**Kick-off: small robot vacuum cleaner**

Our customer is a brand that sells online to people in small flats with hard floors. They want a first robot vacuum: one that sweeps, sucks up light dust and hair, and wipes lightly. It is a cheap product and cost decides most arguments. We plan 200,000 a year.

What it must do:

- Pass under furniture with 65 mm of room. The body may be 185 mm across at most; soft sweeping parts may reach further.
- Reach at least 15 mm beyond the body into corners.
- Travel at 0.1 m/s or faster at nominal battery voltage, and cross 2 mm mat edges.
- Get away from a wall or chair leg by itself within half a minute. It need not map the room.
- Hold 20 g of dust, and be emptied by hand.
- Run for half an hour. The rating is 4 W on a 3.7 V rechargeable battery.
- Recharge within two hours from any 5 V USB-C adapter. The plug's grip may be 12.35 x 6.5 mm.
- Weigh less than 300 g, because postage is a large share of the price.

It travels by parcel in a thin carton, so it must survive a 0.8 m drop in that carton. Returns would eat the margin. Most will come from hair round moving parts, so the owner must be able to clear it with no more than one household screwdriver. It also has to look finished in a thumbnail picture.

It must meet IEC 60335-1 and 60335-2-2 for household safety, with no child's finger reaching a fast part, and EN 55014-1 for interference. The battery must ship under UN 38.3.

The maker is a plastics moulder with a hand-assembly line. Keep moving slides in the large moulds to one at most, and use one size of screw, so that the line needs one driver setting.

## Design

**1. Loads first**

At about 240 g the robot weighs 2.4 N. I put the driven wheels well forward, where they carry about 1.4 N. Rear wheels, brushes and mop should drag with about 0.12 N. The hard case is a wall, where the wheels push until something gives. The rest is light duty, so cost, height and hair decide more than strength.

**2. Steering without sensors**

- Two driven wheels with a bumper, a controller and a second drive motor would steer well, but they add too much to a cheap product.
- One fixed driven axle is cheaper, but it pushes at a wall for ever.

I choose one axle in a carrier that swivels freely about the vertical drive shaft, 50 mm ahead of the centre. A 12-tooth pinion on the shaft drives a 24-tooth crown gear on the axle. Both 20 mm wheels are fast on the axle, 19.6 mm apart.

On open floor the tyres' grip holds the carrier's heading. At a wall, a thrust P needs a shaft torque of P x 5 mm, which also twists the carrier. One tyre then takes P/2 + 5P/19.6 = 0.76P, against half the grip. It slips at 0.66 of the total grip, and the carrier walks round until the robot can leave.

**3. The swivel bearing**

The weight could rest on the carrier's 38.6 mm rim. With a friction of 0.15 that resists turning with 1.4 x 0.15 x 19.3 = 4 mN m, as much as the motor's rated torque gives the shaft. I rest it on the greased end of a 5.6 mm neck instead, which resists with about 0.5 mN m.

A tilted carrier lifts a tyre, so the shaft's three bores have only 0.1 mm of play. Over the carrier's 8.7 mm bore and the 10.6 mm span of the gearbox bearings, that allows about 1.2 degrees. These bores get a close tolerance.

**4. One motor for wheels and brushes**

A single-start worm on an 18-tooth wheel, then the crown gear, gives 36 to 1. At 3,900 rpm the axle turns at 108 rpm: 0.113 m/s on 20 mm tyres.

| Torque at the main shaft | mN m |
|---|---|
| Wheels on open floor, 0.12 N x 10 mm / 2 | 0.6 |
| Two brushes, 2 x 1.5 / 1.8 | 1.7 |
| Wheels at a wall, friction 0.7 | 3.2 |
| Motor rated, 0.48 x 18 x 0.46 (the worm's estimated efficiency) | 4.0 |
| Motor stalled, 2.4 x 18 x 0.46 | 20 |

Open floor needs 2.3. A wall needs 4.9, or 8.1 on a floor with twice the friction. That is above the rating for some seconds, but well below stall. The brush torque is an estimate.

The gears are acetal against PA6, since unlike plastics wear less on each other. The shaft and axle are 3 mm steel with 2 mm ends, and their shoulders set the gears' places.

**5. Side brushes on rubber belts**

The brushes stand 51 mm to each side and 43 mm forward. With a radius of 36 mm they reach 20 mm past the rim, towards the corners.

A direct gear pair at 1.8 to 1 would need a 66 mm gear on each brush. That reaches 99.8 mm from the centre, outside even a 185 mm body. Square rubber belts need no such room, and they slip when hair jams a brush. Two equal gears on top of the gearbox turn the brushes opposite ways, so their front tips sweep inward.

Each hub clicks on to a 4 mm hexagon and pulls off by hand. Its arms droop 18 degrees and end 3 mm above the floor.

**6. Suction with its own motor**

The drive motor could turn the fan too, but 0.6 mN m at 9,000 rpm is 1.4 mN m at 3,900 rpm, three times its rating. A second motor of the same can size turns a 42 mm impeller directly.

About 1.3 L/s enters a 50 x 6 mm floor slot (292 mm²) at 4.5 m/s. It climbs a chimney into the well, passes a mesh and leaves through eleven rear slots. The guard under the mesh has 4.4 mm gaps, to keep a child's finger out. The motor sits in a rubber sleeve.

**7. A well in the shell**

A separate dust box costs another moulding and a seal. I form the well in the upper shell, under a lift-off lid. It holds about 80 mL, or 20 g at an assumed 0.25 g/mL. That leaves nothing to spare, so real dust must be weighed; if it is fluffier, the well must grow. To empty it, the owner lifts the lid off and tips the robot over. The chimney's lip stands 40 mm above the floor, so that about 67 mL, or 17 g, lies below it; with a lip at 27 mm it would be 36 mL, or 9 g. The draft narrows the taller chimney's top to 235 mm², a fifth less than the floor slot. A still higher lip would blow the dust straight at the mesh, which lies at 45 mm. A split ring holds the mesh and comes out with a pinch.

**8. Body, rear wheels and mop**

The round body is 165 mm across, so it has no corner to catch. Walls are 1.4 mm ABS. The deck is at 51 mm and a plated cap takes the height to 56 mm. The cap gives the picture its metal accent and hides the shell's gate mark.

Two 22 mm wheels carry the rear on a 100 mm track. The felt mop slopes by 3.5 degrees, so only its rear edge presses and it takes little weight off the wheels.

**9. Battery, board and leads**

One 14500 lithium cell of 0.3 Ah feeds an expected 0.45 A: 0.3 / 0.45 = 0.67 h. The charger gives 0.256 A. Its USB-C window is 13.0 x 7.4 mm, for the stated plug.

One latching switch under the button feeds both motors, each behind a resettable fuse. While USB is plugged in, a transistor stops them. A jammed motor may draw too little to trip its fuse, so the board also measures each motor's current. The same transistor cuts both off when the drive motor takes over 0.25 A, or the fan motor over 0.6 A, for two seconds. A wall on a grippy floor asks 8.1 / (18 x 0.46) = 0.98 mN m of the drive motor, or about 0.22 A; stalled, the two should draw about 0.4 and 1.0 A. Pressing the button off and on starts them again. The two motors' plugs are alike, but if they are swapped the fan's 0.3 A trips the lower limit, so a short run on the line finds it. Each motor has 100 nF across its tags against interference. Six of the eight leads are held in four clips, the cell's two run free, and none crosses a moving joint.

**10. Making**

- Shell, chassis, lid, cap, button, gearbox, swivel cover and filter ring: moulded ABS with drafted walls. Only the shell needs a slide, for the exhaust slots.
- Rear wheels and brush hubs: moulded polypropylene.
- Worm, gears, brush pulleys, impeller, driven wheels and swivel carrier: moulded acetal or PA6. The worm parts along its axis; slides form the belt grooves.
- Shaft and axle: cold headed, with knurls under the pressed parts.
- Tyres and motor sleeve: moulded natural rubber.
- Mesh, felt and tapes: die cut. Cap disc: blanked aluminium.
- Charge board: etched FR4 with soldered parts.
- Bought: motors, capacitors, cell, switch, plugs, belts, bristles, pins, one washer and seventeen 2.3 x 8 tapping screws.

**11. Assembly and service**

1. Click the rear wheels into the chassis.
2. Build the drive as a unit. The wheel set goes in last, so that an anvil can back the shaft while the gears are pressed on.
3. Lower the drive in and drive three screws.
4. Add the switch, brush pulleys and belts.
5. Add the fan, button, board and cell.
6. Fit cap, mesh and ring to the shell, then close it with six screws from below.
7. Fit lid, brushes and mop.

The lid, mesh, brushes and mop come off by hand. Two screws from below free the swivel's cover, and the wheel set drops out for clearing hair.

**12. Check against the brief**

| Target | Verdict |
|---|---|
| 185 mm across, 65 mm high | Met: 165 mm, or 167 mm where a hard brush arm passes the rim, and 56 mm high |
| 15 mm into corners | Met: 20 mm |
| Under 300 g | Met on estimate: 240 to 260 g; weigh the first samples |
| 0.1 m/s | Met at nominal voltage: 0.113 m/s |
| 2 mm edges | Missed by the sum on a hard, square edge: the tyres need a friction of 6/8 = 0.75 to climb it, against 0.7. The shaft also twists the carrier with 1.4 x 6 / 2 = 4.2 mN m, so one tyre needs a friction of about 1.4. So sixteen grooves, 1.6 mm wide and 1 mm deep, cross the tread. The edge can enter one by 1.6 x 0.6 x 0.8 = 0.8 mm, but whether it hooks there must be tried. The rear wheels need 1.0 x 6.3/9 = 0.70 N to follow side by side, but the carrier turns at 0.66 x 0.7 x 1.4 = 0.65 N; it must then swing the body, so that they climb one at a time. To be tested; if either fails, the tyres need coarser lugs or the rear wheels a larger diameter. The brush arms end at 3 mm, and the soft mop's front edge hangs at 1.7 mm. The swivel cover bulges down to 1.6 mm under the crown gear, but stays inside the tyres' outline, so a tyre meets a straight edge first |
| Leave a wall in 30 s | To be tested; on very grippy floors it may dwell for about 20 s |
| 20 g of dust | To be tested running, missed at rest; about 67 mL, or 17 g, lies below the chimney's lip, so a full well may drop the last 3 g back. A rubber flap on the chimney must hold them, at some cost in suction; how limp it must be for the fan to lift it has to be worked out, and whether hair and crumbs still get past it must be tried |
| Half an hour | To be tested; 40 min calculated |
| 4 W | Met in running: 1.7 W. Missed for up to two seconds with both motors stalled: about 5.2 W, which the fuses may not cut off, but the board then does; the customer must say whether the rating covers that moment; if it does, the board must limit the current |
| Two-hour charge | To be tested; about 80 min expected. For any USB-C adapter to feed it, the socket needs 5.1 kΩ from each CC pin to ground, which the model doesn't show yet |
| Hair cleared with one screwdriver | Met for the brushes and driven wheels; to be tested for the rear wheels, whose pins click in firmly and must be prised out. The pressed pinion keeps the carrier's neck out of reach; if hair gets there through the 0.9 mm gap round the carrier, the carrier must be made removable |
| Drop, safety, interference, UN 38.3 | Safety missed at stairs, for want of floor sensors; the rest to be tested |
| USB-C plug, 12.35 x 6.5 mm | Met only as drawn, with 0.3 mm to spare at each side: the window is 13.0 x 7.4 mm. The board can shift 0.2 mm on its screws and the shell 0.25 mm, so pins must locate the board more closely |
| One slide in a large mould, one screw size | Met: one slide in the shell's mould, and seventeen equal screws |
| Finished look | To be judged on the first samples |
| Low cost | Not costed; parts, moulds and assembly must be priced for 200,000 a year before release |

I accept these weak spots for the price:

- It should lift dust, hair and crumbs, but not rice or grit. The 1.3 L/s is an estimate and must be measured; if it falls short, the fan needs a stronger motor.
- It runs in wide arcs and covers a room by chance.

Two more could hurt someone:

- A jammed motor could overheat if the board's current limits are set wrong. Both motors must be tried blocked on the first samples, and the drive motor also at a wall, where it must not cut off.
- With no sensors, it can fall down stairs and hit or trip someone. This must be cured. Floor sensors near the rim must stop the motors at an edge; their places must be worked out, as the carrier can pull any way.

The model below still lacks the floor sensors, the chimney's flap, the USB-C socket's resistors and the board's locating pins. All must be in before release.

design.py (build123d, millimetres) builds the pieces and their assembly, and ends with product, the parts list, where each made piece names the folder of its shop programs. Its other words: bodies: what moves as one, the first standing still; joins: how the copies of a body hold; joints: a tree, each at 0 in the pose drawn; after: joints that move first; holds_by: the pair that keeps a setting, or hand, or load; loose: taken away before the rest moves; flexible: thin and springy; stops: copies that meet at the end of a range; couples: gears, screws, belts and cables; rolls: how it runs on the floor; cables: drawn only; order: each copy with the way it comes from, and how far; show: about six seconds of the product at work; along: threaded on before the wire is fixed; in_place: wound, tied or threaded where it sits; limbs: a latch, tab or flap that bends as part of its piece; yearly: how many are made in a year; spec: the ratings, loads, sizes and flows of such a product; turn: leaves its place by turning; drives: what moves each axis; tools: tool points with their payload; tolerances: datums, sizes and fits that matter, by piece. Part 1 of 2:

FILE: design.py
"""Robot vacuum cleaner: a 165 mm bump-and-go sweeper with two side brushes, a suction fan and a mop. The front is +y."""

import functools
import math

from build123d import *


CUT = Mode.SUBTRACT
FOOT = (Align.CENTER, Align.CENTER, Align.MIN)
SIDES = (-1, 1)

# Body. Heights are above the floor.
WALL, DRAFT = 1.4, 0.6
BODY_R = 82.5
BASE = 6.0  # underside of the chassis
FLOOR = BASE + WALL
SEAM = 9.0
SEAM_GAP = 0.2
BEVEL_R, BEVEL_Z = 80.8, 47.0
RIDGE_R = 75.8
GROOVE_R = 74.7
DECK_R, DECK = 72.5, 51.0
LEDGE = 48.5  # floor of the groove and seat of the lid
NOTCH_Y, NOTCH_X, NOTCH_W, NOTCH_SLANT = 10.0, 77.0, 5.6, 25
FINGER_W, FINGER_R, FINGER_Y, FINGER_Z = 22.6, 79.6, -69.5, 44.8
VENTS, VENT_W, VENT_PITCH, VENT_Z, VENT_H = 11, 2.2, 4.6, 23.0, 20.0
CAP_AT, CAP_R, CAP_H, CAP_SEAT = (0, 46.0), 17.5, 5.0, 0.4
DISC_D, DISC_T = 29.8, 0.5
CAP_LEGS, CAP_LEG_R, CAP_LEG_W, BARB = 3, 11.9, 5.0, 0.4
CAP_HOOK = CAP_SEAT - WALL - 0.2
BUTTON_AT, BUTTON_D, BUTTON_GAP = (29.5, 50.0), 14.4, 0.3
BUTTON_TRAVEL, BUTTON_GUIDE, BUTTON_FLANGE, BUTTON_SOCKET = 2.0, 2.7, 1.1, 7.0
LID_FRONT, LID_W, LID_CORNER, LID_FLANK, LID_GAP = 20.0, 117.0, 38.0, 60.0, 0.35
TONGUE_X, TONGUE_W = 14.0, 7.0
CATCH_R, CATCH_Z, CATCH_W, CATCH_BARB = 72.7, 38.0, 4.8, 0.6
CATCH_ANGLE, CATCH_RAMP = 18, 30  # to each side of the finger notch, and from the upright
KEEPER_R, KEEPER_LEAN = CATCH_R + 0.2, 1.3
CATCH_CREST = CATCH_Z - (KEEPER_R + CATCH_BARB - CATCH_R) / math.tan(math.radians(CATCH_RAMP))

# Dust well, suction slot and filter
MOUTH_W, MOUTH_FRONT, MOUTH_R = 80.0, 9.0, 67.0
WELL_STEP, WELL_REAR = 2.0, -43.0
HOOD_W, HOOD_FRONT, HOOD = 50.0, -23.0, 44.8
SLOT_Y, SLOT_L, SLOT_W, CHIMNEY, NOZZLE = -3.0, 50.0, 6.0, 40.0, 3.5
INLET_D, MESH_D, MESH_T, RING_T, COLLAR_D, BEAD = 24.0, 30.0, 0.5, 1.3, 30.4, 0.25
RING_GAP, TAB_W, TAB_REACH, GUARD_GAP = 4.0, 3.0, 28.0, 4.4

# Mop, from the lower rear edge of the pad
MOP_REAR, MOP_L, MOP_W, MOP_T, MOP_CORNER = -70.0, 60.0, 36.0, 3.0, 6.0
MOP_TILT, MOP_PRESS = 3.5, 0.5
HOOK_Y, HOOK_L, HOOK_W, HOOK_T = 27.0, 52.0, 12.0, 1.0

# Tapping screws 2.3 x 8 throughout
SCREW_D, SCREW_L, PILOT, CLEAR, BOSS_R = 2.3, 8.0, 1.8, 2.6, 2.4
CASE_R, CASE_ANGLES, PILLAR = 73.0, (60, 18, -60), 37.0

# Gearing, module 0.5
MODULE, PRESSURE, BACKLASH = 0.5, 20, 0.1
WORM_D, WORM_L, WORM_GAP = 5.0, 10.0, 2.1
WHEEL_TEETH, PINION_TEETH, CROWN_TEETH, TOP_TEETH = 18, 12, 24, 24
PINION_SHIFT = 0.3
PINION_Z, PINION_FACE, PINION_H, WHEEL_FACE = 14.2, 4.0, 4.8, 4.0
SHAFT_D, WAIST_D = 2.0, 3.0  # the ends of the main shaft and the axle, and their middles
SHAFT_COLLAR_D, SHAFT_COLLAR = 4.5, 1.0
TIGHT, SOFT_TIGHT = 0.05, 0.09  # interference in hard plastics and in PP
RUNNING, CLOSE = 0.2, 0.1  # play; the main shaft has the closer one, which keeps the swivel upright

# Swivel and drive wheels
SWIVEL_AT = (0, 50.0)
SWIVEL_R, OPENING_R, RING_R = 19.3, 20.2, 22.3
ROOF, NECK_D, NECK_TOP = 20.6, 5.6, 28.0
SWIVEL_SCREW_Y, SPIGOT = 12.5, 1.0
TYRE_D, TYRE_W, TYRE_CROWN, RIM_D, TYRE_TIGHT = 20.0, 4.4, 0.8, 16.4, 0.6
TREAD_GROOVES, TREAD_GROOVE_W, TREAD_DEPTH = 16, 1.6, 1.0
ARCH_R = TYRE_D / 2 + TYRE_TIGHT / 2 + 0.65  # the room of a tyre, which grows as it is stretched on its rim
AXLE_Z, AXLE_L, AXLE_FLOAT = TYRE_D / 2, 36.0, 0.25
HUB_X, HUB_L = 6.0, 8.7
TYRE_X = HUB_X + 1.6
PAD_X = HUB_X + HUB_L + 0.4
CROWN_ROOT, CROWN_HIGH, CROWN_SEAT = MODULE * (PINION_TEETH / 2 + 1.3 + PINION_SHIFT), 1.2, 1.4
BELLY, BULGE_R = 4.4, 7.4

# Gearbox, measured from the swivel's axis
PLATE = 22.6
PLATE_TOP = PLATE + WALL
MOTOR_Z, MOTOR_X = 33.0, -9.0
WHEEL_Z = MOTOR_Z - WHEEL_FACE / 2
BEARING_TOP = WHEEL_Z - SHAFT_COLLAR - 0.1
MOTOR_Y = -(WORM_D + MODULE * WHEEL_TEETH) / 2
COVER = 37.0
GEAR_Z, GEAR_FACE, GEAR_H = 39.0, 3.0, 6.7
IDLER_Y, POST_TOP = MODULE * TOP_TEETH, GEAR_Z + GEAR_H + 0.3
MOUNT_R, MOUNT_ANGLES = 28.0, (45, 135, -45)
COVER_SCREWS = [(10.6, 6.0), (-25.0, 4.8), (-25.0, -18.8)]
SWITCH_W, SWITCH_Z, SWITCH_H, PLUNGER_D = 12.0, 31.0, 7.0, 4.0

# Can motor, to its catalogue's sizes
CAN_D, CAN_L, NOSE_D, NOSE_L, TAIL_D, TAIL_L = 17.1, 22.8, 6.15, 1.6, 4.7, 2.0
SPINDLE_D, SPINDLE_L, TAG_PITCH, TAG_L, CAN_NOTCH = 1.5, 8.6, 12.1, 3.4, 2.0

# Side brushes, symmetric about the centre line
BRUSH_X, BRUSH_Y, BRUSH_R = 51.0, 43.0, 36.0
TUFT_STEP, TUFT_W, STRANDS, STRAND = 27, 7.6, 10, 0.4
BRUSH_POSE = {-1: 130, 1: 2}
ARM_R, ARM_W = 18.0, 3.4
ARM_T, ARM_Z, DROOP, TUFT_D, TUFT_SET = 2.6, 10.3, 18, 1.4, 5.0  # the arms end 3 above the floor
TOWER_R, TOWER, RECESS_R = 11.5, 18.5, 19.0
HUB_FOOT, HUB_DISC, SHOULDER, SLIT = 7.6, 2.0, 17.6, 0.9
HEX, HEX_PLAY, NIB, NIB_Z, NIB_RAMP = 4.0, 0.15, 0.3, 16.5, 25
JOURNAL_TOP, JOURNAL_FOOT = 7.0, 6.4
BRUSH_LIFT = 0.4  # until the spindle meets the deck, which backs it while a brush is pushed on
BELT_Z, BELT, GROOVE_W, GEAR_GROOVE_D, PULLEY_D = 43.9, 1.2, 1.6, 7.8, 15.0
PULLEY_Z, PULLEY_H = 42.1, 3.6

# Fan, idlers, cell and board
FAN_AT, FAN_FOOT, IMPELLER_D, BLADES, IMPELLER_H = (0, -47.0), 11.3, 42.0, 9, 6.4
FAN_FACE = FAN_FOOT + CAN_L
SLEEVE_H, SLEEVE_T, SLEEVE_SQUEEZE, SLEEVE_LIP = 9.0, 1.0, 0.2, 0.8
IMPELLER_Z = FAN_FACE + SPINDLE_L - IMPELLER_H  # pressed on until the hub is flush with the shaft's end
IDLER_X, IDLER_AT_Y, IDLER_D, IDLER_W, PIN_L = 50.0, -40.0, 22.0, 10.0, 18.0
PIN_THROAT, PIN_NIB_X, PIN_NIB_W = 1.85, 7.8, 0.8
WIRE, CLIP_H = 1.2, 4.4
FAN_CLIP, IDLER_CLIP, DRIVE_CLIP, SWITCH_CLIP = (-22.0, -51.0), (-IDLER_X, IDLER_AT_Y), (-35.0, 21.0), (0, -19.5)
IDLER_TOP = IDLER_D + 1 + WALL
CELL_Y, CELL_Z, CELL_D, CELL_L, SADDLE_X = 17.6, 15.3, 14.4, 52.0, 18.0
FOAM_L, FOAM_W, FOAM_T = 30.0, 10.0, 1.0
BOARD_AT, BOARD_L, BOARD_W, BOARD_T = (-58.5, -6.0, 14.0), 30.0, 34.0, 1.6
BOARD_NOSE, BOARD_NOSE_W, BOARD_CHEEK = 5.8, 11.6, 10.4
BOARD_HOLES = [(-10.5, -12.5), (-10.5, 12.5)]
PORT_W, PORT_H = 13.0, 7.4  # passes the grip of a USB Type-C plug, 12.35 x 6.5
PORT_Z = BOARD_AT[2] + BOARD_T + 1.6
LAMP_AT, LAMP_WINDOW = (-17.6, -7.6), 3.6
# JST headers: pitch, length beyond the end pins, width, height, and height with the plug
SERIES = {"PH": (2.0, 3.9, 4.5, 6.0, 8.0), "XH": (2.5, 4.9, 5.75, 7.0, 9.8)}
# Series, pins and place of each header. Only the two motors' plugs are alike; if they are swapped, the fan trips the drive motor's current limit.
PLUG_X = 10.5
PLUGS = {"switch": ("PH", 3, 11.7), "cell": ("XH", 2, 2.9), "drive": ("PH", 2, -4.9), "fan": ("PH", 2, -12.2)}


def polar(r, degrees, at=(0, 0)):
    return at[0] + r * math.cos(math.radians(degrees)), at[1] + r * math.sin(math.radians(degrees))


def lean(height, degrees):
    """How far a drafted wall moves over that height."""
    return height * math.tan(math.radians(degrees))


def level(z):
    return Plane.XY.offset(z)


def upright(at=(0, 0)):
    return Axis((*at, 0), (0, 0, 1))


def half_section(points, at=(0, 0)):
    """A sketch to revolve about the upright through at, from corners (r, z) or (r, z, fillet)."""
    with BuildSketch(Plane((*at, 0), x_dir=(1, 0, 0), z_dir=(0, -1, 0))) as sketch:
        Polygon(*[p[:2] for p in points], align=None)
        for p in points:
            if len(p) == 3:
                fillet(sketch.vertices().sort_by_distance((*p[:2], 0))[0], p[2])
    return sketch.sketch


def laid(plan, z, grow=0.0):
    """A plan on the level z, grown outward."""
    with BuildSketch(level(z)) as sketch:
        add(plan)
        if grow:
            offset(amount=grow, kind=Kind.INTERSECTION)
    return sketch.sketch


def bar(length, width, z, at=(0, 0), angle=0):
    """A rectangle on the level z."""
    with BuildSketch(level(z)) as sketch:
        with Locations(at):
            Rectangle(length, width, rotation=angle)
    return sketch.sketch


def discs(r, z, places):
    with BuildSketch(level(z)) as sketch:
        with Locations(*places):
            Circle(r)
    return sketch.sketch


def pilots(places, z, depth):
    """Drafted pilot holes with a lead-in, from their mouths at z; a negative depth goes down."""
    way = math.copysign(1, depth)
    with BuildPart() as holes:
        for at in places:
            revolve(half_section([(0, z), (SCREW_D / 2 + 0.1, z), (PILOT / 2, z + 0.4 * way), (PILOT / 2 - lean(abs(depth), DRAFT), z + depth), (0, z + depth)], at), upright(at))
    return holes.part


def hexagons(*stations):
    """A hexagonal rod through stations (across flats, z)."""
    with BuildPart() as rod:
        for flats, z in stations:
            with BuildSketch(level(z)):
                RegularPolygon(flats / 2, 6, major_radius=False)
        loft(ruled=True)
    return rod.part


def wire_clip(at, z, angle=0):
    """Two barbed posts that a pair of wires clicks in between, one above the other; the wires run along angle."""
    gap, throat = WIRE / 2 + 0.1, WIRE / 2 - 0.1
    with BuildPart() as clip:
        with BuildSketch(Plane((*at, z), x_dir=(*polar(1, angle + 90), 0), z_dir=(*polar(1, angle), 0))):
            Polygon((gap + 0.05, -0.3), (gap + 1.2, -0.3), (gap + 1.1, CLIP_H), (gap + 0.2, CLIP_H), (throat, CLIP_H - 0.7), (throat, CLIP_H - 0.9), (gap, CLIP_H - 1.3), align=None)
            mirror(about=Plane.YZ)
        extrude(amount=2, both=True)
        extrude(bar(3, 6, z - 0.3, at, angle), CLIP_H + 1, taper=1, mode=Mode.INTERSECT)
    return clip.part


CASE_SCREWS = [(s * x, y) for s in SIDES for x, y in (polar(CASE_R, a) for a in CASE_ANGLES)]
MOUNTS = [polar(MOUNT_R, a) for a in MOUNT_ANGLES]
MOUNT_SCREWS = [polar(MOUNT_R, a, SWIVEL_AT) for a in MOUNT_ANGLES]
BOARD_SCREWS = [(BOARD_AT[0] + x, BOARD_AT[1] + y) for x, y in BOARD_HOLES]
BRUSHES = {s: (s * BRUSH_X, BRUSH_Y) for s in SIDES}
SWITCH_AT = (BUTTON_AT[0] - SWIVEL_AT[0], BUTTON_AT[1] - SWIVEL_AT[1])
TUFT_ANGLES = [fan + k * TUFT_STEP for fan in (0, 180) for k in (-1, 0, 1)]
SWIVEL_SCREWS = [(0, s * SWIVEL_SCREW_Y) for s in SIDES]
CAP_LEG_ANGLES = [270 + k * 360 / CAP_LEGS for k in range(CAP_LEGS)]


# ---- Plans that several pieces share


@functools.cache
def lid_plan(gap=0.0):
    """The lid's outline before the round of the deck trims it."""
    half, y = LID_W / 2, LID_FRONT - LID_CORNER
    with BuildSketch() as plan:
        with BuildLine():
            front = Line((0, LID_FRONT + gap), (half - LID_CORNER, LID_FRONT + gap))
            corner = RadiusArc(front @ 1, (half + gap, y), LID_CORNER + gap)
            flank = RadiusArc(corner @ 1, polar(LID_FLANK + gap, -60, (half - LID_FLANK, y)), LID_FLANK + gap)
            Polyline(flank @ 1, ((flank @ 1).X, -BODY_R), (0, -BODY_R), front @ 0)
        make_face()
        mirror(about=Plane.YZ)
    return plan.sketch


@functools.cache
def deck_plan(inset, tip):
    """The crescent of deck round the lid, with its two points rounded."""
    with BuildSketch() as plan:
        Circle(DECK_R - inset)
        add(lid_plan(LID_GAP + inset), mode=CUT)
        fillet(plan.vertices().sort_by(Axis.Y)[:2], tip)
    return plan.sketch


@functools.cache
def mouth_plan():
    with BuildSketch() as plan:
        with Locations((0, MOUTH_FRONT)):
            Rectangle(MOUTH_W, BODY_R + MOUTH_FRONT, align=(Align.CENTER, Align.MAX))
        Circle(MOUTH_R, mode=Mode.INTERSECT)
        fillet(plan.vertices(), 10)
    return plan.sketch


@functools.cache
def well_plan():
    """The dust well: a U round the fan's hood."""
    x, front, hood = MOUTH_W / 2 - WELL_STEP, MOUTH_FRONT - WELL_STEP, HOOD_W / 2
    with BuildSketch() as plan:
        Polygon((x, front), (-x, front), (-x, WELL_REAR), (-hood, WELL_REAR), (-hood, HOOD_FRONT), (hood, HOOD_FRONT), (hood, WELL_REAR), (x, WELL_REAR), align=None)
        for y, radius in ((front, 8), (HOOD_FRONT, 12), (WELL_REAR, 5)):
            fillet(plan.vertices().filter_by_position(Axis.Y, y - 0.01, y + 0.01), radius)
    return plan.sketch


def notch_plan(side, grow=0.0, inner=NOTCH_X):
    """A side notch, which slants backward as it goes out."""
    half = (NOTCH_W / 2 + grow) / math.cos(math.radians(NOTCH_SLANT))
    corners = [(inner - grow, -half), (BODY_R + 4, -half), (BODY_R + 4, half), (inner - grow, half)]
    with BuildSketch() as plan:
        Polygon(*[(side * x, NOTCH_Y + y - lean(x - NOTCH_X, NOTCH_SLANT)) for x, y in corners][::side], align=None)
    return plan.sketch


def finger_plan(z, grow=0.0):
    """The finger notch, which reaches in under the lid's edge."""
    with BuildSketch(level(z)) as plan:
        with Locations((0, FINGER_Y + grow)):
            Rectangle(FINGER_W + 2 * grow, 20, align=(Align.CENTER, Align.MAX))
        Circle(FINGER_R + grow, mode=Mode.INTERSECT)
        fillet(plan.vertices().group_by(Axis.Y)[0], 3 + grow)
    return plan.sketch


def slot_plan(z, grow=0.0):
    with BuildSketch(level(z)) as plan:
        with Locations((0, SLOT_Y)):
            SlotOverall(SLOT_L + 2 * grow, SLOT_W + 2 * grow)
    return plan.sketch


def gear_plan(teeth, shift=0.0, backlash=BACKLASH):
    """Involute teeth, one of them along +x."""
    angle, pitch = math.radians(PRESSURE), MODULE * teeth / 2
    base, root, tip = pitch * math.cos(angle), pitch - MODULE * (1.25 - shift), pitch + MODULE * (0.9 + shift)
    thick = MODULE * (math.pi / 2 + 2 * shift * math.tan(angle)) - backlash

    def half(r):
        roll = math.acos(min(base / r, 1))
        return math.degrees(thick / (2 * pitch) + math.tan(angle) - angle - math.tan(roll) + roll)

    with BuildSketch() as plan:
        with BuildLine():
            for k in range(teeth):
                a, step = k * 360 / teeth, 360 / teeth
                for way in SIDES:
                    Line(polar(root, a + way * half(base)), polar(base, a + way * half(base)))
                    ThreePointArc(*[polar(r, a + way * half(r)) for r in (base, (base + tip) / 2, tip)])
                ThreePointArc(polar(tip, a - half(tip)), polar(tip, a), polar(tip, a + half(tip)))
                ThreePointArc(polar(root, a + half(base)), polar(root, a + step / 2), polar(root, a + step - half(base)))
        make_face()
    return plan.sketch


# ---- Upper shell, lid, cap, button and filter


def catch_slot(side, grow=0.0):
    """The slot that a catch of the lid swings down through; its back leans out along the barb's arc"""
    with BuildPart() as slot:
        revolve(half_section([(KEEPER_R - 2.6, CATCH_Z), (KEEPER_R + grow, CATCH_Z), (KEEPER_R + KEEPER_LEAN + grow, LEDGE), (KEEPER_R - 3.1, LEDGE)]).rotate(Axis.Z, 90), Axis.Z)
        extrude(bar(CATCH_W + 2, 12, LEDGE, (0, -CATCH_R)), CATCH_Z - LEDGE, taper=3, mode=Mode.INTERSECT)
    return slot.part.rotate(Axis.Z, side * CATCH_ANGLE)


@functools.cache
def shell_room():
    """The space under the upper shell, round the dust well, the notches and the screw bosses"""
    under = LEDGE - WALL
    with BuildPart() as room:
        revolve(half_section([(0, SEAM), (BODY_R - WALL, SEAM), (BEVEL_R - WALL, BEVEL_Z - 0.7), (GROOVE_R + WALL, DECK - 2.05), (GROOVE_R + WALL, under), (0, under)]), Axis.Z)
        extrude(laid(deck_plan(WALL, 1.0), under), DECK - LEDGE)
        for side in SIDES:
            extrude(laid(notch_plan(side, WALL), DECK), SEAM - DECK - 1, taper=0.75, mode=CUT)
        extrude(laid(mouth_plan(), under, WALL), HOOD - WALL - under, taper=2, mode=CUT)
        extrude(laid(well_plan(), HOOD, WALL), SEAM - HOOD, taper=1.5, mode=CUT)
        extrude(slot_plan(SEAM), CHIMNEY - SEAM, taper=1)
        extrude(bar(FINGER_W + 2 * WALL, 20, DECK, (0, 6 - MOUTH_R - 10)), FINGER_Z - WALL - DECK, taper=2, mode=CUT)
        add([catch_slot(side, WALL) for side in SIDES], mode=CUT)  # keepers of the lid's catches
        extrude(discs(BUTTON_D / 2 + BUTTON_GAP + 1.1, DECK, [BUTTON_AT]), -BUTTON_GUIDE, mode=CUT)
        extrude(discs(BOSS_R + 0.25, under, CASE_SCREWS), PILLAR - under, taper=1, mode=CUT)
        add(pilots(CASE_SCREWS, PILLAR, under - PILLAR - 1))
        # Two ribs on the well's front wall keep the cell in its saddles
        for side in SIDES:
            extrude(bar(1.5, CELL_Y - 4, under, (side * SADDLE_X, CELL_Y / 2 + 2.8)), CELL_Z + CELL_D / 2 + 0.3 - under, taper=0.6, mode=CUT)
    return room.part


def tongue_windows():
    """Openings in the ledge through which the lid's tongues reach under the deck"""
    with BuildPart() as windows:
        for side in SIDES:
            extrude(bar(TONGUE_W + 0.6, 4.6, LEDGE - WALL, (side * TONGUE_X, LID_FRONT + 1)), DECK - LEDGE, taper=3)
    return windows.part


def port_window(grow=0.0):
    """The opening for the charging plug, with a lower one beside it through which the lamp shines; both are open to the shell's lower edge"""
    with BuildPart() as window:
        for width, y, top in ((PORT_W, 0, PORT_Z + PORT_H / 2), (LAMP_WINDOW, LAMP_AT[1], PORT_Z + 0.6)):
            extrude(bar(8, width + 2 * grow, top, (1 - BODY_R, BOARD_AT[1] + y)), FLOOR - top, taper=-3)
    return window.part


@functools.cache
def make_upper_shell():
    with BuildPart() as shell:
        revolve(half_section([(0, SEAM), (BODY_R, SEAM), (BEVEL_R, BEVEL_Z, 0.8), (RIDGE_R, DECK, 0.6), (GROOVE_R + 0.1, DECK, 0.3), (GROOVE_R, LEDGE), (0, LEDGE)]), Axis.Z)
        for side in SIDES:
            extrude(laid(notch_plan(side), LEDGE), SEAM - LEDGE - 1, taper=0.75, mode=CUT)
            extrude(laid(notch_plan(side, inner=DECK_R - 1), LEDGE), DECK, mode=CUT)
        # Finger notch behind the lid
        with BuildPart(mode=CUT):
            notch = extrude(finger_plan(DECK), FINGER_Z - DECK, taper=8)
            fillet(notch.faces().sort_by(Axis.Z)[0].edges(), 0.6)
        fillet(shell.edges(Select.NEW).filter_by_position(Axis.Z, BEVEL_Z, DECK + 1).filter_by_position(Axis.Y, -BODY_R, 1.5 - GROOVE_R), 0.25)
        # Deck
        extrude(laid(deck_plan(0, 0.45), LEDGE), DECK - LEDGE)
        chamfer(shell.faces().filter_by(Plane.XY).filter_by_position(Axis.Z, DECK - 0.01, DECK + 0.01).sort_by(SortBy.AREA)[-1].edges(), 0.25)
        add(shell_room(), mode=CUT)
        # Dust well with its chimney
        extrude(laid(mouth_plan(), LEDGE), HOOD - LEDGE, taper=3, mode=CUT)
        with BuildPart(mode=CUT):
            well = extrude(laid(well_plan(), HOOD), SEAM + WALL - HOOD, taper=1.5)
            fillet(well.faces().sort_by(Axis.Z)[0].edges(), 1)
            extrude(slot_plan(SEAM, WALL), CHIMNEY - SEAM, taper=1, mode=CUT)
        # Fan inlet with a guard, and the collar of the filter
        r, bead = COLLAR_D / 2, HOOD + MESH_T + RING_T
        revolve(half_section([(r, HOOD), (r + 1.2, HOOD), (r + 1.1, bead + 1), (r + 0.1, bead + 1), (r - BEAD, bead + 0.4), (r - BEAD, bead + 0.1), (r, bead - 0.1)], FAN_AT), upright(FAN_AT))
        # Notches let the air in; the ring's tabs lie in the front one
        for angle in (0, 90):
            extrude(bar(RING_GAP + 2 * TAB_W + 1, COLLAR_D + 4, HOOD + MESH_T - 0.1, FAN_AT, angle), RING_T + 1.3, taper=-3, mode=CUT)
        # The guard's gaps are too narrow for a child's finger
        with BuildSketch(level(HOOD)):
            with Locations(FAN_AT):
                for outer in (INLET_D / 2, INLET_D / 2 - GUARD_GAP - 1):
                    Circle(outer)
                    Circle(outer - GUARD_GAP, mode=CUT)
                for angle in (45, -45):
                    Rectangle(INLET_D + 1, WALL, rotation=angle, mode=CUT)
        extrude(amount=-WALL, mode=CUT)
        # Seat of the cap round a gate pad, slots for its legs, and the button's hole
        with BuildSketch(level(DECK)):
            with Locations(CAP_AT):
                Circle(CAP_R + 0.5)
                Circle(3, mode=CUT)
        extrude(amount=-CAP_SEAT, mode=CUT)
        with BuildSketch(level(DECK)):
            with Locations(CAP_AT):
                with PolarLocations(CAP_LEG_R + 0.1, CAP_LEGS, CAP_LEG_ANGLES[0]):
                    Rectangle(2.0, CAP_LEG_W + 0.5, align=(Align.MAX, Align.CENTER))
        extrude(amount=-WALL, mode=CUT)
        hole, guide = BUTTON_D / 2 + BUTTON_GAP, DECK - BUTTON_GUIDE
        revolve(half_section([(0, guide), (hole - 0.03, guide), (hole, DECK - 0.25), (hole + 0.25, DECK), (0, DECK)], BUTTON_AT), upright(BUTTON_AT), mode=CUT)
        # Slots for the lid's tongues and catches
        add(tongue_windows(), mode=CUT)
        add([catch_slot(side) for side in SIDES], mode=CUT)
        # Exhaust slots in the rear wall
        with BuildSketch(Plane.XZ.offset(BODY_R + 1)):
            with Locations((0, VENT_Z)):
                with GridLocations(VENT_PITCH, 0, VENTS, 1):
                    SlotOverall(VENT_H, VENT_W, rotation=90)
        extrude(amount=-9, mode=CUT)
        add(port_window(), mode=CUT)
    return shell.part


def lid_outline(z, inset=0.0):
    with BuildSketch(level(z)) as plan:
        add(lid_plan(-inset))
        Circle(DECK_R - inset, mode=Mode.INTERSECT)
    return plan.sketch


def catch_wedge(side):
    """The drafted width of a catch of the lid"""
    with BuildPart() as wedge:
        extrude(bar(CATCH_W, 10, LEDGE, (0, -CATCH_R)), CATCH_Z - 5 - LEDGE, taper=3)
    return wedge.part.rotate(Axis.Z, side * CATCH_ANGLE)


@functools.cache
def make_dust_lid():
    under, barb, tip = DECK - WALL, KEEPER_R + CATCH_BARB, CATCH_CREST - 1.7
    with BuildPart() as lid:
        extrude(lid_outline(LEDGE), DECK - LEDGE)
        chamfer(lid.faces().sort_by(Axis.Z)[-1].edges(), 0.25)
        # The skirt goes round the finger notch, and leaves a ledge there to lift the lid by
        with BuildSketch(level(LEDGE)):
            add(lid_outline(0, 1.2))
            add(finger_plan(0, 1.2), mode=CUT)
            add(finger_plan(0))
        extrude(amount=under - LEDGE, mode=CUT)
        # Rib that enters the mouth of the well
        with BuildPart():
            extrude(laid(mouth_plan(), under, -0.25), -3, taper=3)
            extrude(laid(mouth_plan(), under, -1.35), -3, mode=CUT)
        # Tongues at the front
        with BuildSketch(*[Plane((side * TONGUE_X, LID_FRONT, LEDGE), x_dir=(0, 1, 0), z_dir=(1, 0, 0)) for side in SIDES]):
            Polygon((-1.1, 0), (1.6, -1.15), (2.4, -1.15), (2.4, 0.1), (0.3, 1.0), (-1.1, 1.0), align=None)
        extrude(amount=TONGUE_W / 2, both=True)
        # A catch to each side of the notch; their ramps let go at a lift of about 4 N
        for side in SIDES:
            with BuildPart():
                revolve(half_section([(DECK_R - 1.2, LEDGE), (CATCH_R - 1.0, tip), (CATCH_R - 0.1, tip), (barb, CATCH_CREST - 0.3), (barb, CATCH_CREST), (CATCH_R, CATCH_Z), (DECK_R, LEDGE)]), Axis.Z)
                add(catch_wedge(side), mode=Mode.INTERSECT)
    return lid.part


def cap_windows():
    """Openings over the barbs of the cap's legs, which the disc covers"""
    with BuildPart() as windows:
        for a in CAP_LEG_ANGLES:
            with BuildPart(mode=Mode.PRIVATE) as window:
                loft([bar(1.1, CAP_LEG_W - 0.15, CAP_HOOK, (CAP_LEG_R + 0.55, 0)), bar(1.6, CAP_LEG_W + 0.6, CAP_H + CAP_SEAT, (CAP_LEG_R + 0.7, 0))])
            add(window.part.rotate(Axis.Z, a))
    return windows.part


@functools.cache
def make_cap():
    """Stands on z = 0 in its seat in the deck."""
    top, hook = CAP_H + CAP_SEAT, CAP_HOOK
    under = top - DISC_T - 1.2
    with BuildPart() as cap:
        revolve(half_section([(0, under), (CAP_R - 2.2, under), (CAP_R - 1.5, under - 0.6), (CAP_R - 1.3, 0), (CAP_R, 0), (CAP_R, 0.8), (CAP_R - 0.2, top - 1.1), (CAP_R - 1.2, top), (DISC_D / 2 + 0.7, top), (DISC_D / 2 + 0.4, top - DISC_T), (0, top - DISC_T)]), Axis.Z)
        # Snap legs
        with BuildPart(mode=Mode.PRIVATE) as leg:
            with BuildSketch(Plane.XZ):
                Polygon((CAP_LEG_R - 1.3, under), (CAP_LEG_R - 0.9, hook - 1.8), (CAP_LEG_R - 0.1, hook - 1.8), (CAP_LEG_R + 0.1 + BARB, hook - 0.3), (CAP_LEG_R + 0.1 + BARB, hook), (CAP_LEG_R, hook), (CAP_LEG_R, under), align=None)
            extrude(amount=CAP_LEG_W, both=True)
            extrude(bar(6, CAP_LEG_W, under, (CAP_LEG_R, 0)), -8, taper=1, mode=Mode.INTERSECT)
        with PolarLocations(0, CAP_LEGS, CAP_LEG_ANGLES[0]):
            add(leg.part)
        add(cap_windows(), mode=CUT)
    return cap.part


@functools.cache
def make_cap_disc():
    with BuildPart() as disc:
        with BuildSketch():
            Circle(DISC_D / 2)
        extrude(amount=DISC_T)
    return disc.part


@functools.cache
def make_button():
    """Its rim lies at z = 0, level with the deck. A deep socket on the plunger keeps it upright, and its flange keeps it in."""
    r, flange, dish = BUTTON_D / 2, -BUTTON_GUIDE - 0.1, 0.4
    socket, mouth, under = (PLUNGER_D + CLOSE) / 2, -1.6 - BUTTON_SOCKET, flange - BUTTON_FLANGE
    with BuildPart() as button:
        revolve(half_section([(0, -1.6), (socket, -1.6), (socket + 0.07, mouth + 0.4), (socket + 0.3, mouth), (socket + 1.1, mouth), (socket + 1.2, -1.5), (r - 1.3, -1.3), (r - 1.2, under), (r + 1.5, under), (r + 1.5, flange), (r, flange), (r - 0.05, 0, 0.3), (0, 0)]), Axis.Z)
        with BuildSketch(Plane.XZ):
            with BuildLine():
                rim = JernArc((0, -dish), (1, 0), ((r - 0.7) ** 2 + dish**2) / (2 * dish), 7.5)
                Polyline(rim @ 1, (0, (rim @ 1).Y), rim @ 0)
            make_face()
        revolve(axis=Axis.Z, mode=CUT)
    return button.part


@functools.cache
def make_filter_mesh():
    """Polyester mesh over the fan's inlet"""
    with BuildPart() as mesh:
        with BuildSketch():
            Circle(MESH_D / 2)
        extrude(amount=MESH_T)
    return mesh.part


@functools.cache
def make_filter_ring():
    """A split ring that holds the mesh down under the bead of the collar. Its two tabs overhang the well, and are pinched to free it"""
    r, inner = COLLAR_D / 2, INLET_D / 2 + 1
    with BuildPart() as ring:
        revolve(half_section([(inner, 0), (r - 0.3, 0), (r, 0.3), (r, RING_T - 0.15), (r - 0.25, RING_T), (inner, RING_T)]), Axis.Z)
        with BuildSketch() as tabs:
            Rectangle(RING_GAP + 2 * TAB_W, TAB_REACH, align=(Align.CENTER, Align.MIN))
            fillet(tabs.vertices().group_by(Axis.Y)[-1], 2)
            Circle(inner, mode=CUT)
        extrude(amount=RING_T)
        extrude(bar(RING_GAP, TAB_REACH + 1, 0, (0, TAB_REACH / 2)), RING_T, mode=CUT)
    return ring.part


# ---- Chassis


def mop_plane(height):
    """That far above the mop's underside, which slopes down to its rear edge."""
    return Plane((0, MOP_REAR, -MOP_PRESS), x_dir=(1, 0, 0), z_dir=(0, *polar(1, 90 + MOP_TILT))).offset(height)


def idler_barrel(side, grow):
    """The room of an idler wheel, with drafted cheeks."""
    r, half = IDLER_D / 2 + 1 + grow, IDLER_W / 2 + 0.7 + grow
    with BuildPart() as barrel:
        with BuildSketch(Plane.YZ.offset(side * IDLER_X)):
            with BuildLine():
                arch = CenterArc((IDLER_AT_Y, IDLER_D / 2), r, 2, 176)
                Polyline(arch @ 1, (IDLER_AT_Y - r - 0.2, BASE), (IDLER_AT_Y + r + 0.2, BASE), arch @ 0)
            make_face()
        extrude(amount=half + 1, both=True)
        extrude(bar(2 * half, 4 * r, BASE, (side * IDLER_X, IDLER_AT_Y)), 2 * r, taper=1, mode=Mode.INTERSECT)
    return barrel.part


def pin_slot(side):
    """The slot of an idler's pin. A thumb clicks each end of the pin past a pair of narrow nibs."""
    r, throat, axis = (SHAFT_D + 0.1) / 2, PIN_THROAT / 2, IDLER_D / 2 - 0.05
    mouth = BASE - IDLER_D / 2 - 0.5
    with BuildPart() as slot:
        with BuildSketch(Plane.YZ.offset(side * IDLER_X)):
            with Locations((IDLER_AT_Y, axis)):
                Circle(r)
                Polygon((-r, 0), (-r - 0.4, mouth), (r + 0.4, mouth), (r, 0), align=None)
        extrude(amount=PIN_L / 2 + 0.3, both=True)
        with BuildSketch(*[Plane((side * IDLER_X + end * PIN_NIB_X, IDLER_AT_Y, axis), x_dir=(0, 1, 0), z_dir=(1, 0, 0)) for end in SIDES]):
            for way in SIDES:
                Polygon(*[(way * y, z) for y, z in ((throat, -0.5), (throat, -0.9), (r + 0.4, -3.2), (r + 0.4, 0))][::way], align=None)
        extrude(amount=PIN_NIB_W / 2, both=True, mode=CUT)
    return slot.part


def brush_recess(at, lift=0.0):
    """The cone that the drooping arms of a brush turn in."""
    with BuildPart() as cone:
        revolve(half_section([(0, BASE + lift), (RECESS_R, BASE + lift), (0, BASE + lift + lean(RECESS_R, DROOP))], at), upright(at))
    return cone.part


@functools.cache
def chassis_hollows():
    """What opens to the underside: brush towers in their recesses, idler wells with their pin slots, and screw pillars."""
    with BuildPart() as hollows:
        for side, at in BRUSHES.items():
            revolve(half_section([(0, BASE), (TOWER_R - WALL + 0.1, BASE), (TOWER_R - WALL - 1, TOWER, 0.6), (0, TOWER)], at), upright(at))
            add(brush_recess(at))
            add(idler_barrel(side, 0))
            add(pin_slot(side))
        extrude(discs(3.3, BASE, CASE_SCREWS), PILLAR - WALL - BASE, taper=0.75)
        extrude(discs(1.3, BASE, MOUNT_SCREWS), PLATE - SCREW_L - WALL - BASE, taper=1)
    return hollows.part


@functools.cache
def make_chassis():
    rim, lip = SEAM - SEAM_GAP, BODY_R - WALL - 0.55
    with BuildPart() as chassis:
        revolve(half_section([(0, BASE), (BODY_R - 0.1, BASE, 2), (BODY_R, rim), (lip, rim), (lip - 0.15, rim + 2.6), (lip - 0.5, rim + 3), (lip - 1.3, rim + 3), (lip - WALL, FLOOR), (0, FLOOR)]), Axis.Z)
        # The rim follows the side notches, and its lip stops at them and at the charging port
        for side in SIDES:
            with BuildSketch(level(FLOOR)):
                add(notch_plan(side, WALL - 0.5))
                Circle(lip, mode=Mode.INTERSECT)
            extrude(amount=rim - FLOOR)
            extrude(laid(notch_plan(side, WALL + 0.1), rim), 4, mode=CUT)
            extrude(laid(notch_plan(side, -0.5), BASE), 4, mode=CUT)
        extrude(bar(8, PORT_W - 2, rim, (1 - BODY_R, BOARD_AT[1])), 4, taper=-1, mode=CUT)
        # A tongue closes the port's window under the plug and the lamp, and clocks the shell
        with BuildPart():
            sill = PORT_Z - PORT_H / 2
            revolve(half_section([(lip - 0.5, rim), (BODY_R - 0.05, rim), (BODY_R - 0.25, sill), (BODY_R - 0.25 - WALL, sill)]), Axis.Z)
            add(port_window(-0.3), mode=Mode.INTERSECT)
        # Brush towers, idler wells and screw pillars
        for side, at in BRUSHES.items():
            sleeve = JOURNAL_TOP / 2 + 1.3
            revolve(half_section([(0, FLOOR), (TOWER_R, FLOOR), (TOWER_R - 1, TOWER + WALL, 1.5), (sleeve + 0.3, TOWER + WALL, 0.6), (sleeve, PULLEY_Z - 0.2), (0, PULLEY_Z - 0.2)], at), upright(at))
            with BuildPart():
                add(brush_recess(at, WALL))
                extrude(discs(lip - 0.5, BASE, [(0, 0)]), TOWER, mode=Mode.INTERSECT)
            add(idler_barrel(side, WALL))
            extrude(bar(PIN_L + 3.4, 5.2, FLOOR, (side * IDLER_X, IDLER_AT_Y)), IDLER_D / 2 + 2.4 - FLOOR, taper=1)
        extrude(discs(3.3 + WALL, FLOOR, CASE_SCREWS), PILLAR - FLOOR, taper=0.75)
        # Stiffening ribs; they end short of the well's edges, where a stray lead could lie
        for y, length in ((-18.0, 56), (-33.0, 40)):
            extrude(bar(length, 1.0, FLOOR, (0, y)), 1.2)
        for side in SIDES:
            extrude(bar(26, 1.0, FLOOR, (side * 53, 20)), 3)
        extrude(bar(38, 1.0, FLOOR, (61, -8)), 3)
        # Ring round the swivel, with the posts of the gearbox
        revolve(half_section([(RING_R - 0.2, FLOOR), (RING_R + 1.35, FLOOR), (RING_R + 1.2, PLATE), (RING_R, PLATE)], SWIVEL_AT), upright(SWIVEL_AT))
        extrude(discs(OPENING_R, BASE, [SWIVEL_AT]), WALL, mode=CUT)
        extrude(discs(BOSS_R + 0.2, FLOOR, MOUNT_SCREWS), PLATE - FLOOR, taper=0.6)
        for a in MOUNT_ANGLES:
            extrude(bar(3.4, 1.3, FLOOR, polar(RING_R + 2.4, a, SWIVEL_AT), a), PLATE - FLOOR - 3, taper=0.6)
        # A wall under the switch takes the finger's force
        prop = SWITCH_W / 2 + 0.9
        extrude(bar(WALL, SWITCH_W + 2, FLOOR, (BUTTON_AT[0] + prop, BUTTON_AT[1])), PLATE - FLOOR, taper=DRAFT)
        extrude(bar(2 * prop, 1.3, FLOOR, BUTTON_AT), PLATE - FLOOR - 3, taper=DRAFT)
        extrude(discs(BOSS_R + 0.1, FLOOR, BOARD_SCREWS), BOARD_AT[2] - FLOOR, taper=DRAFT)
        extrude(bar(1.2, BOARD_W - 4, FLOOR, (BOARD_AT[0] + BOARD_L / 2 - 1, BOARD_AT[1])), BOARD_AT[2] - FLOOR, taper=DRAFT)
        # Saddles and end stops of the cell
        with BuildPart():
            for side in SIDES:
                extrude(bar(1.4, CELL_D + 3, FLOOR, (side * SADDLE_X, CELL_Y + 0.1)), CELL_Z - FLOOR - 1, taper=1)
            with Locations((0, CELL_Y, CELL_Z)):
                Cylinder(CELL_D / 2, CELL_L, rotation=(0, 90, 0), mode=CUT)
        for side in SIDES:
            extrude(bar(1.4, 8, FLOOR, (side * (CELL_L / 2 + 1), CELL_Y)), 5, taper=1)
        # Socket of the fan motor, slit for its tags and leads
        with BuildPart():
            grip, seat = CAN_D / 2 + SLEEVE_T - SLEEVE_SQUEEZE, FAN_FOOT - SLEEVE_LIP
            mouth = seat + SLEEVE_H + 1
            revolve(half_section([(grip - 1.5, FLOOR), (grip + 1.5, FLOOR), (grip + 1.35, mouth), (grip + 0.45, mouth), (grip + 0.05, mouth - 0.8), (grip - 0.05, seat), (grip - 1.4, seat)], FAN_AT), upright(FAN_AT))
            extrude(bar(30, 4.4, mouth, FAN_AT), FLOOR - mouth, taper=1, mode=CUT)
        # Clips of the motors' leads
        add([wire_clip(FAN_CLIP, FLOOR), wire_clip(IDLER_CLIP, IDLER_TOP, 90), wire_clip(DRIVE_CLIP, FLOOR, 90)])
        # Suction nozzle, with the gate pad behind it
        extrude(slot_plan(NOZZLE, WALL), BASE - NOZZLE)
        extrude(slot_plan(FLOOR, WALL), rim - FLOOR)
        extrude(discs(1.7, NOZZLE, [(0, SLOT_Y - SLOT_W / 2 - 1.8)]), BASE - NOZZLE)
        extrude(slot_plan(NOZZLE, 0.1), rim - NOZZLE, taper=1, mode=CUT)
        # Sloping land of the mop's tape
        with BuildSketch(mop_plane(MOP_T + HOOK_T)):
            with Locations((0, HOOK_Y)):
                RectangleRounded(HOOK_L + 1, HOOK_W + 1, 2)
        extrude(amount=1.5, taper=-6)
        add(chassis_hollows(), mode=CUT)
        for at in BRUSHES.values():
            top, foot = (JOURNAL_TOP + RUNNING) / 2, (JOURNAL_FOOT + RUNNING) / 2
            revolve(half_section([(0, TOWER), (foot, TOWER), (top, PULLEY_Z - 0.6), (top + 0.3, PULLEY_Z - 0.2), (top + 0.3, PULLEY_Z), (0, PULLEY_Z)], at), upright(at), mode=CUT)
        extrude(discs(CLEAR / 2 + 0.1, PILLAR, CASE_SCREWS), -WALL, mode=CUT)
        add(pilots(MOUNT_SCREWS, PLATE, -SCREW_L), mode=CUT)
        add(pilots(BOARD_SCREWS, BOARD_AT[2], BASE + 0.9 - BOARD_AT[2]), mode=CUT)
    return chassis.part


@functools.cache
def make_idler_wheel():
    r, half, bore = IDLER_D / 2, IDLER_W / 2, (SHAFT_D + RUNNING) / 2
    upper = [(bore, half + 0.3), (2.3, half + 0.3), (2.4, 0.6), (r - 1.4, 0.6), (r - 1.3, half), (r - 0.1, half, 0.6)]
    with BuildPart() as wheel:
        revolve(half_section([*upper, (r, 0), *[(p[0], -p[1], *p[2:]) for p in upper[::-1]]]), Axis.Z)
    return wheel.part


@functools.cache
def make_hook_tape():
    with BuildPart() as tape:
        with BuildSketch():
            RectangleRounded(HOOK_L, HOOK_W, 1.5)
        extrude(amount=HOOK_T)
    return tape.part


@functools.cache
def make_mop_pad():
    """Drawn flat. The floor bends its rear edge up, so that it wipes lightly and takes no weight off the wheels."""
    with BuildPart() as pad:
        with BuildSketch():
            RectangleRounded(MOP_L, MOP_W, MOP_CORNER)
        extrude(amount=MOP_T)
    return pad.part


@functools.cache
def make_foam_tape():
    with BuildPart() as tape:
        with BuildSketch():
            RectangleRounded(FOAM_L, FOAM_W, 1)
        extrude(amount=FOAM_T)
    return tape.part


# ---- Swivel: it turns freely on the main shaft and carries the axle


def axle_seats():
    with BuildPart() as seats:
        with Locations((0, 0, AXLE_Z)):
            Cylinder((SHAFT_D + RUNNING) / 2, AXLE_L + AXLE_FLOAT, rotation=(0, 90, 0))
    return seats.part


def axle_pads(height):
    """The blocks in which the axle's ends run, from its level up or down."""
    with BuildPart() as pads:
        for side in SIDES:
            extrude(bar(SWIVEL_R - 0.7 - PAD_X, 4.6, AXLE_Z, (side * (PAD_X + SWIVEL_R - 0.7) / 2, 0)), height, taper=-0.6)
    return pads.part


@functools.cache
def make_swivel_carrier():
    """The robot's weight rests on the small greased end of its neck. When the robot is lifted, it hangs on the pinion."""
    top, foot, bore = ROOF + 1.2, PINION_Z + PINION_H + 0.3, (WAIST_D + CLOSE) / 2
    with BuildPart() as carrier:
        outside = [(SWIVEL_R, AXLE_Z), (SWIVEL_R - 0.2, top, 1.5), (NECK_D / 2 + 0.1, top), (NECK_D / 2, NECK_TOP - 0.2), (NECK_D / 2 - 0.2, NECK_TOP)]
        inside = [(bore + 0.25, NECK_TOP), (bore, NECK_TOP - 0.25), (bore, foot), (NECK_D / 2, foot), (NECK_D / 2 + 0.1, ROOF), (SWIVEL_R - 1.4, ROOF, 0.5), (SWIVEL_R - 1.25, AXLE_Z)]
        revolve(half_section([*outside, *inside]), Axis.Z)
        # Wheel arches in the roof
        with Locations(*[(side * (TYRE_X + TYRE_W / 2), 0, AXLE_Z) for side in SIDES]):
            Cylinder(ARCH_R, TYRE_W, rotation=(0, 90, 0), mode=CUT)
        add(axle_pads(ROOF - AXLE_Z))
        # The ends of the screw bosses locate the cover
        extrude(discs(BOSS_R + 0.1, ROOF, SWIVEL_SCREWS), AXLE_Z - SPIGOT - ROOF, taper=0.6)
        add(pilots(SWIVEL_SCREWS, AXLE_Z - SPIGOT, SCREW_L + 2), mode=CUT)
        add(axle_seats(), mode=CUT)
    return carrier.part


def crown_bulge(grow):
    """The room of the crown gear's rim under the cover's floor, from the flange of the left wheel inward."""
    with BuildPart() as bulge:
        with BuildSketch(Plane.YZ):
            with Locations((0, AXLE_Z)):
                Circle(BULGE_R + grow)
        extrude(amount=-HUB_X - 1)
        inner = CROWN_HIGH - CROWN_ROOT + 0.5 + grow
        extrude(bar(20, 20, BELLY + 1.2 - grow, (inner - 10, 0)), -BELLY, taper=1, mode=Mode.INTERSECT)
    return bulge.part

@functools.cache
def make_swivel_cover():
    """Its flat belly and upright rim clear a mat's edge or bump against it. It comes off from below, to free the axle of hair."""
    floor, seat = BELLY + 1.2, AXLE_Z - SPIGOT - WALL
    with BuildPart() as cover:
        revolve(half_section([(0, BELLY), (SWIVEL_R - 0.1, BELLY, 0.4), (SWIVEL_R, AXLE_Z), (SWIVEL_R - 1.25, AXLE_Z), (SWIVEL_R - 1.35, floor), (0, floor)]), Axis.Z)
        add(axle_pads(floor - AXLE_Z))
        extrude(discs(3.6, AXLE_Z, SWIVEL_SCREWS), floor - AXLE_Z, taper=-1)
        extrude(discs(BOSS_R + 0.1, AXLE_Z, SWIVEL_SCREWS), -SPIGOT, taper=1, mode=CUT)
        extrude(discs(2.4, seat, SWIVEL_SCREWS), BELLY - seat, taper=-1, mode=CUT)
        extrude(discs(CLEAR / 2, AXLE_Z, SWIVEL_SCREWS), seat - AXLE_Z, mode=CUT)
        add(crown_bulge(1.0))
        add(crown_bulge(0), mode=CUT)
        # Wheel slots
        with BuildSketch(level(floor)):
            with GridLocations(2 * HUB_X + TYRE_W + 2.4, 0, 2, 1):
                RectangleRounded(TYRE_W + 1.8, 2 * math.sqrt(ARCH_R**2 - (AXLE_Z - floor) ** 2), 0.6)
        extrude(amount=-floor, taper=-1, mode=CUT)
        add(axle_seats(), mode=CUT)
    return cover.part


@functools.cache
def make_drive_wheel():
    """From the inner end of the hub at z = 0; the flange is the tyre's stop."""
    r, b = RIM_D / 2, (SHAFT_D - TIGHT) / 2
    with BuildPart() as wheel:
        revolve(half_section([(b + 0.25, 0), (2.2, 0), (2.3, 0.8), (r + 0.6, 0.8), (r + 0.6, 1.6), (r, 1.6), (r, 1.2 + TYRE_W), (r - 0.4, 1.6 + TYRE_W), (r - 1.1, 1.6 + TYRE_W), (r - 1.2, 2.0), (2.3, 2.0), (2.2, HUB_L), (b, HUB_L), (b, 0.3)]), Axis.Z)
    return wheel.part


@functools.cache
def make_tyre():
    """Soft rubber, 45 Shore A, with a crowned tread that scrubs round easily. Its bore is smaller than the rim that it is stretched on."""
    bore, r = (RIM_D - TYRE_TIGHT) / 2, TYRE_D / 2
    with BuildPart() as tyre:
        with BuildSketch(Plane.XZ):
            with BuildLine():
                tread = ThreePointArc((r - TYRE_CROWN, 0), (r, TYRE_W / 2), (r - TYRE_CROWN, TYRE_W))
                Polyline(tread @ 1, (bore, TYRE_W), (bore, 0), tread @ 0)
            make_face()
        revolve(axis=Axis.Z)
        # Grooves across the tread, to hook a mat's edge
        with BuildSketch():
            with PolarLocations(r, TREAD_GROOVES, 180 / TREAD_GROOVES):
                Rectangle(2 * TREAD_DEPTH, TREAD_GROOVE_W)
        extrude(amount=TYRE_W, mode=CUT)
    return tyre.part


def shaft_outline(start, steps):
    """Corners (r, z) of a shaft with chamfered ends, from start through steps (diameter, where it ends)."""
    r, end = SHAFT_D / 2, steps[-1][1]
    shoulders = [(d / 2, z) for (lower, z), (upper, _) in zip(steps, steps[1:]) for d in (lower, upper)]
    return [(0, start), (r - 0.2, start), (r, start + 0.3), *shoulders, (r, end - 0.3), (r - 0.2, end), (0, end)]


# The crown gear and the right wheel are pressed up to the axle's shoulders, and the left wheel up to the crown gear
AXLE = shaft_outline(-AXLE_L / 2, [(SHAFT_D, -CROWN_SEAT), (WAIST_D, HUB_X), (SHAFT_D, AXLE_L / 2)])
# The pinion and the drive gear are pressed up to the main shaft's shoulders, and the worm wheel up to its collar
MAIN_SHAFT = shaft_outline(PINION_Z, [(SHAFT_D, PINION_Z + PINION_H), (WAIST_D, WHEEL_Z - SHAFT_COLLAR), (SHAFT_COLLAR_D, WHEEL_Z), (WAIST_D, GEAR_Z), (SHAFT_D, GEAR_Z + GEAR_H)])


@functools.cache
def make_axle():
    """Knurled under the crown gear and both wheels; drawn smooth"""
    with BuildPart() as axle:
        revolve(half_section(AXLE), Axis.Z)
    return axle.part


@functools.cache
def make_main_shaft():
    """Knurled under the pinion, the worm wheel and the drive gear; drawn smooth"""
    with BuildPart() as shaft:
        revolve(half_section(MAIN_SHAFT), Axis.Z)
    return shaft.part


@functools.cache
def make_crown_gear():
    """From the end of its hub at z = 0; the teeth stand up toward the pinion's axis at z = HUB_X."""
    face, pitch, bore = HUB_X - CROWN_ROOT, MODULE * CROWN_TEETH / 2, (SHAFT_D - TIGHT) / 2
    inner, outer, end = pitch - 0.2, pitch + 0.9, HUB_X - CROWN_SEAT
    with BuildPart() as crown:
        revolve(half_section([(bore, 0), (2.2, 0), (2.3, face - 1.2), (outer + 0.1, face - 1.2), (outer + 0.1, face), (2.3, face), (2.2, end), (bore + 0.2, end), (bore, end - 0.3)]), Axis.Z)
        with BuildPart(mode=Mode.PRIVATE) as tooth:
            for r, root, tip in ((inner, 0.5, 0.17), (outer, 0.8, 0.1)):
                with BuildSketch(Plane.YZ.offset(r)):
                    Polygon((-root, face), (root, face), (tip, face + CROWN_HIGH), (-tip, face + CROWN_HIGH), align=None)
            loft()
        with PolarLocations(0, CROWN_TEETH):
            add(tooth.part)
    return crown.part


def pressed_bore(length, shaft=SHAFT_D):
    bore = (shaft - TIGHT) / 2
    return half_section([(0, 0), (bore + 0.2, 0), (bore, 0.3), (bore, length - 0.3), (bore + 0.2, length), (0, length)])


@functools.cache
def make_pinion():
    with BuildPart() as pinion:
        extrude(gear_plan(PINION_TEETH, PINION_SHIFT), PINION_FACE)
        extrude(discs(2.3, 0, [(0, 0)]), PINION_H)
        revolve(pressed_bore(PINION_H), Axis.Z, mode=CUT)
    return pinion.part


# ---- Gearbox


@functools.cache
def make_worm_wheel():
    with BuildPart() as wheel:
        extrude(gear_plan(WHEEL_TEETH), WHEEL_FACE)
        revolve(pressed_bore(WHEEL_FACE, WAIST_D), Axis.Z, mode=CUT)
    return wheel.part


@functools.cache
def make_worm():
    """One start, right-handed. The floor of its bore stops on the end of the motor's shaft."""
    lead, tip, root = math.pi * MODULE, WORM_D / 2 + MODULE, WORM_D / 2 - 1.2 * MODULE
    gap = [(r, lead / 4 + BACKLASH / 2 + lean(r - WORM_D / 2, PRESSURE)) for r in (root, tip + 0.1)]
    bore, deep = (SPINDLE_D - TIGHT) / 2, SPINDLE_L - WORM_GAP
    with BuildPart(mode=Mode.PRIVATE) as groove:
        with BuildLine() as path:
            Helix(lead, lead, WORM_D / 2)
        sweep(half_section([(gap[0][0], -gap[0][1]), (gap[1][0], -gap[1][1]), gap[1], gap[0]]), path.line, is_frenet=True)
    with BuildPart() as worm:
        revolve(half_section([(bore + 0.2, 0), (tip, 0), (tip, WORM_L), (0, WORM_L), (0, deep), (bore, deep), (bore, 0.3)]).rotate(Axis.Z, 45), Axis.Z)
        for turn in range(-1, math.ceil(WORM_L / lead) + 1):
            with Locations((0, 0, turn * lead)):
                add(groove.part, mode=CUT)
    return worm.part


@functools.cache
def chamber_plan(grow=0.0):
    """The gear chamber and the motor's pocket beside it."""
    half = -MOTOR_X - WALL
    with BuildSketch() as plan:
        with Locations((0, 2.8)):
            RectangleRounded(2 * (half + grow), 28 + 2 * grow, 2 + grow)
        with Locations((-half / 2, MOTOR_Y)):
            Rectangle(half + 2 * grow, 8.4 + 2 * grow)
        with Locations((MOTOR_X - CAN_L / 2 - 0.05, MOTOR_Y)):
            RectangleRounded(CAN_L + 0.3 + 2 * grow, CAN_D + 0.5 + 2 * grow, 0.3 + grow)
    return plan.sketch


def motor_bed(d, x0, x1):
    """Room for a round of the motor to drop into, from x0 to x1."""
    with BuildPart() as bed:
        with BuildSketch(Plane.YZ.offset(x0)):
            with BuildLine():
                arc = CenterArc((MOTOR_Y, MOTOR_Z), d / 2, 182, 176)
                Polyline(arc @ 1, (MOTOR_Y + d / 2 + 0.2, COVER + 1), (MOTOR_Y - d / 2 - 0.2, COVER + 1), arc @ 0)
            make_face()
        extrude(amount=x1 - x0)
    return bed.part


@functools.cache
def make_gearbox_housing():
    high, tail = COVER - PLATE_TOP, MOTOR_X - CAN_L
    with BuildPart() as housing:
        with BuildSketch(level(PLATE)):
            Circle(RING_R + 1.5)
            add(chamber_plan(WALL + 0.5))
            with Locations(*COVER_SCREWS):
                Circle(BOSS_R + 1)
            with Locations((SWITCH_AT[0] - 3, SWITCH_AT[1])):
                RectangleRounded(SWITCH_W + 9.6, SWITCH_W + 3.6, 1)
            for a in MOUNT_ANGLES:
                with Locations(polar(MOUNT_R - 4, a)):
                    SlotCenterToCenter(8, 7, rotation=a)
        extrude(amount=WALL)
        # Spigot in the chassis ring, and the dome that stands on the swivel's neck and bears the main shaft
        revolve(half_section([(RING_R - 1.3, PLATE), (RING_R - 1.2, PLATE - 1.6), (RING_R - 0.5, PLATE - 1.6), (RING_R - 0.12, PLATE - 1.1), (RING_R - 0.12, PLATE)]), Axis.Z)
        extrude(discs(NECK_D / 2 + 1.8, PLATE_TOP, [(0, 0)]), BEARING_TOP - PLATE_TOP, taper=1)
        # Walls and screw bosses
        with BuildPart():
            extrude(laid(chamber_plan(WALL + 0.2), PLATE_TOP), high, taper=0.6)
            extrude(discs(BOSS_R + 0.15, PLATE_TOP, COVER_SCREWS), high, taper=0.6)
            for face in chamber_plan(0.1).faces():
                extrude(laid(face, COVER), -high, taper=0.6, mode=CUT)
            for x in (MOTOR_X - 4, tail + 4):
                extrude(bar(1.3, CAN_D + 1.6, PLATE_TOP, (x, MOTOR_Y)), MOTOR_Z - PLATE_TOP - 1, taper=0.6)
            add(motor_bed(CAN_D, tail + 1, MOTOR_X - 1), mode=CUT)
            add(motor_bed(NOSE_D + 0.05, MOTOR_X - 1, MOTOR_X + 2), mode=CUT)
            add(motor_bed(CAN_D - 2, tail - 3, tail + 1), mode=CUT)
        # A key in the notch of the can takes the motor's torque
        extrude(bar(CAN_NOTCH + 0.6, CAN_NOTCH - 0.1, PLATE_TOP, (tail + CAN_NOTCH / 2 - 0.6, MOTOR_Y)), MOTOR_Z - CAN_D / 2 + 0.85 - PLATE_TOP)
        add(pilots(COVER_SCREWS, COVER, -SCREW_L), mode=CUT)
        extrude(discs(1.2, PLATE, COVER_SCREWS), COVER - SCREW_L - WALL - PLATE, taper=1, mode=CUT)
        add(wire_clip(SWITCH_CLIP, PLATE_TOP))
        # Pedestal of the switch
        extrude(bar(SWITCH_W + 2.8, SWITCH_W + 2.8, PLATE_TOP, SWITCH_AT), SWITCH_Z + 3 - PLATE_TOP, taper=1)
        extrude(bar(SWITCH_W - TIGHT, SWITCH_W - TIGHT, SWITCH_Z, SWITCH_AT), 3, mode=CUT)
        extrude(bar(SWITCH_W, SWITCH_W, PLATE, SWITCH_AT), SWITCH_Z - WALL - PLATE, taper=1, mode=CUT)
        extrude(discs(CLEAR / 2, PLATE, MOUNTS), WALL, mode=CUT)
        room, bore = NECK_D / 2 + 0.45, (WAIST_D + CLOSE) / 2
        revolve(half_section([(0, PLATE), (room + 0.4, PLATE), (room + 0.1, PLATE + 0.3), (room, NECK_TOP), (bore, NECK_TOP), (bore, BEARING_TOP - 0.2), (bore + 0.2, BEARING_TOP), (0, BEARING_TOP)]), Axis.Z, mode=CUT)
    return housing.part
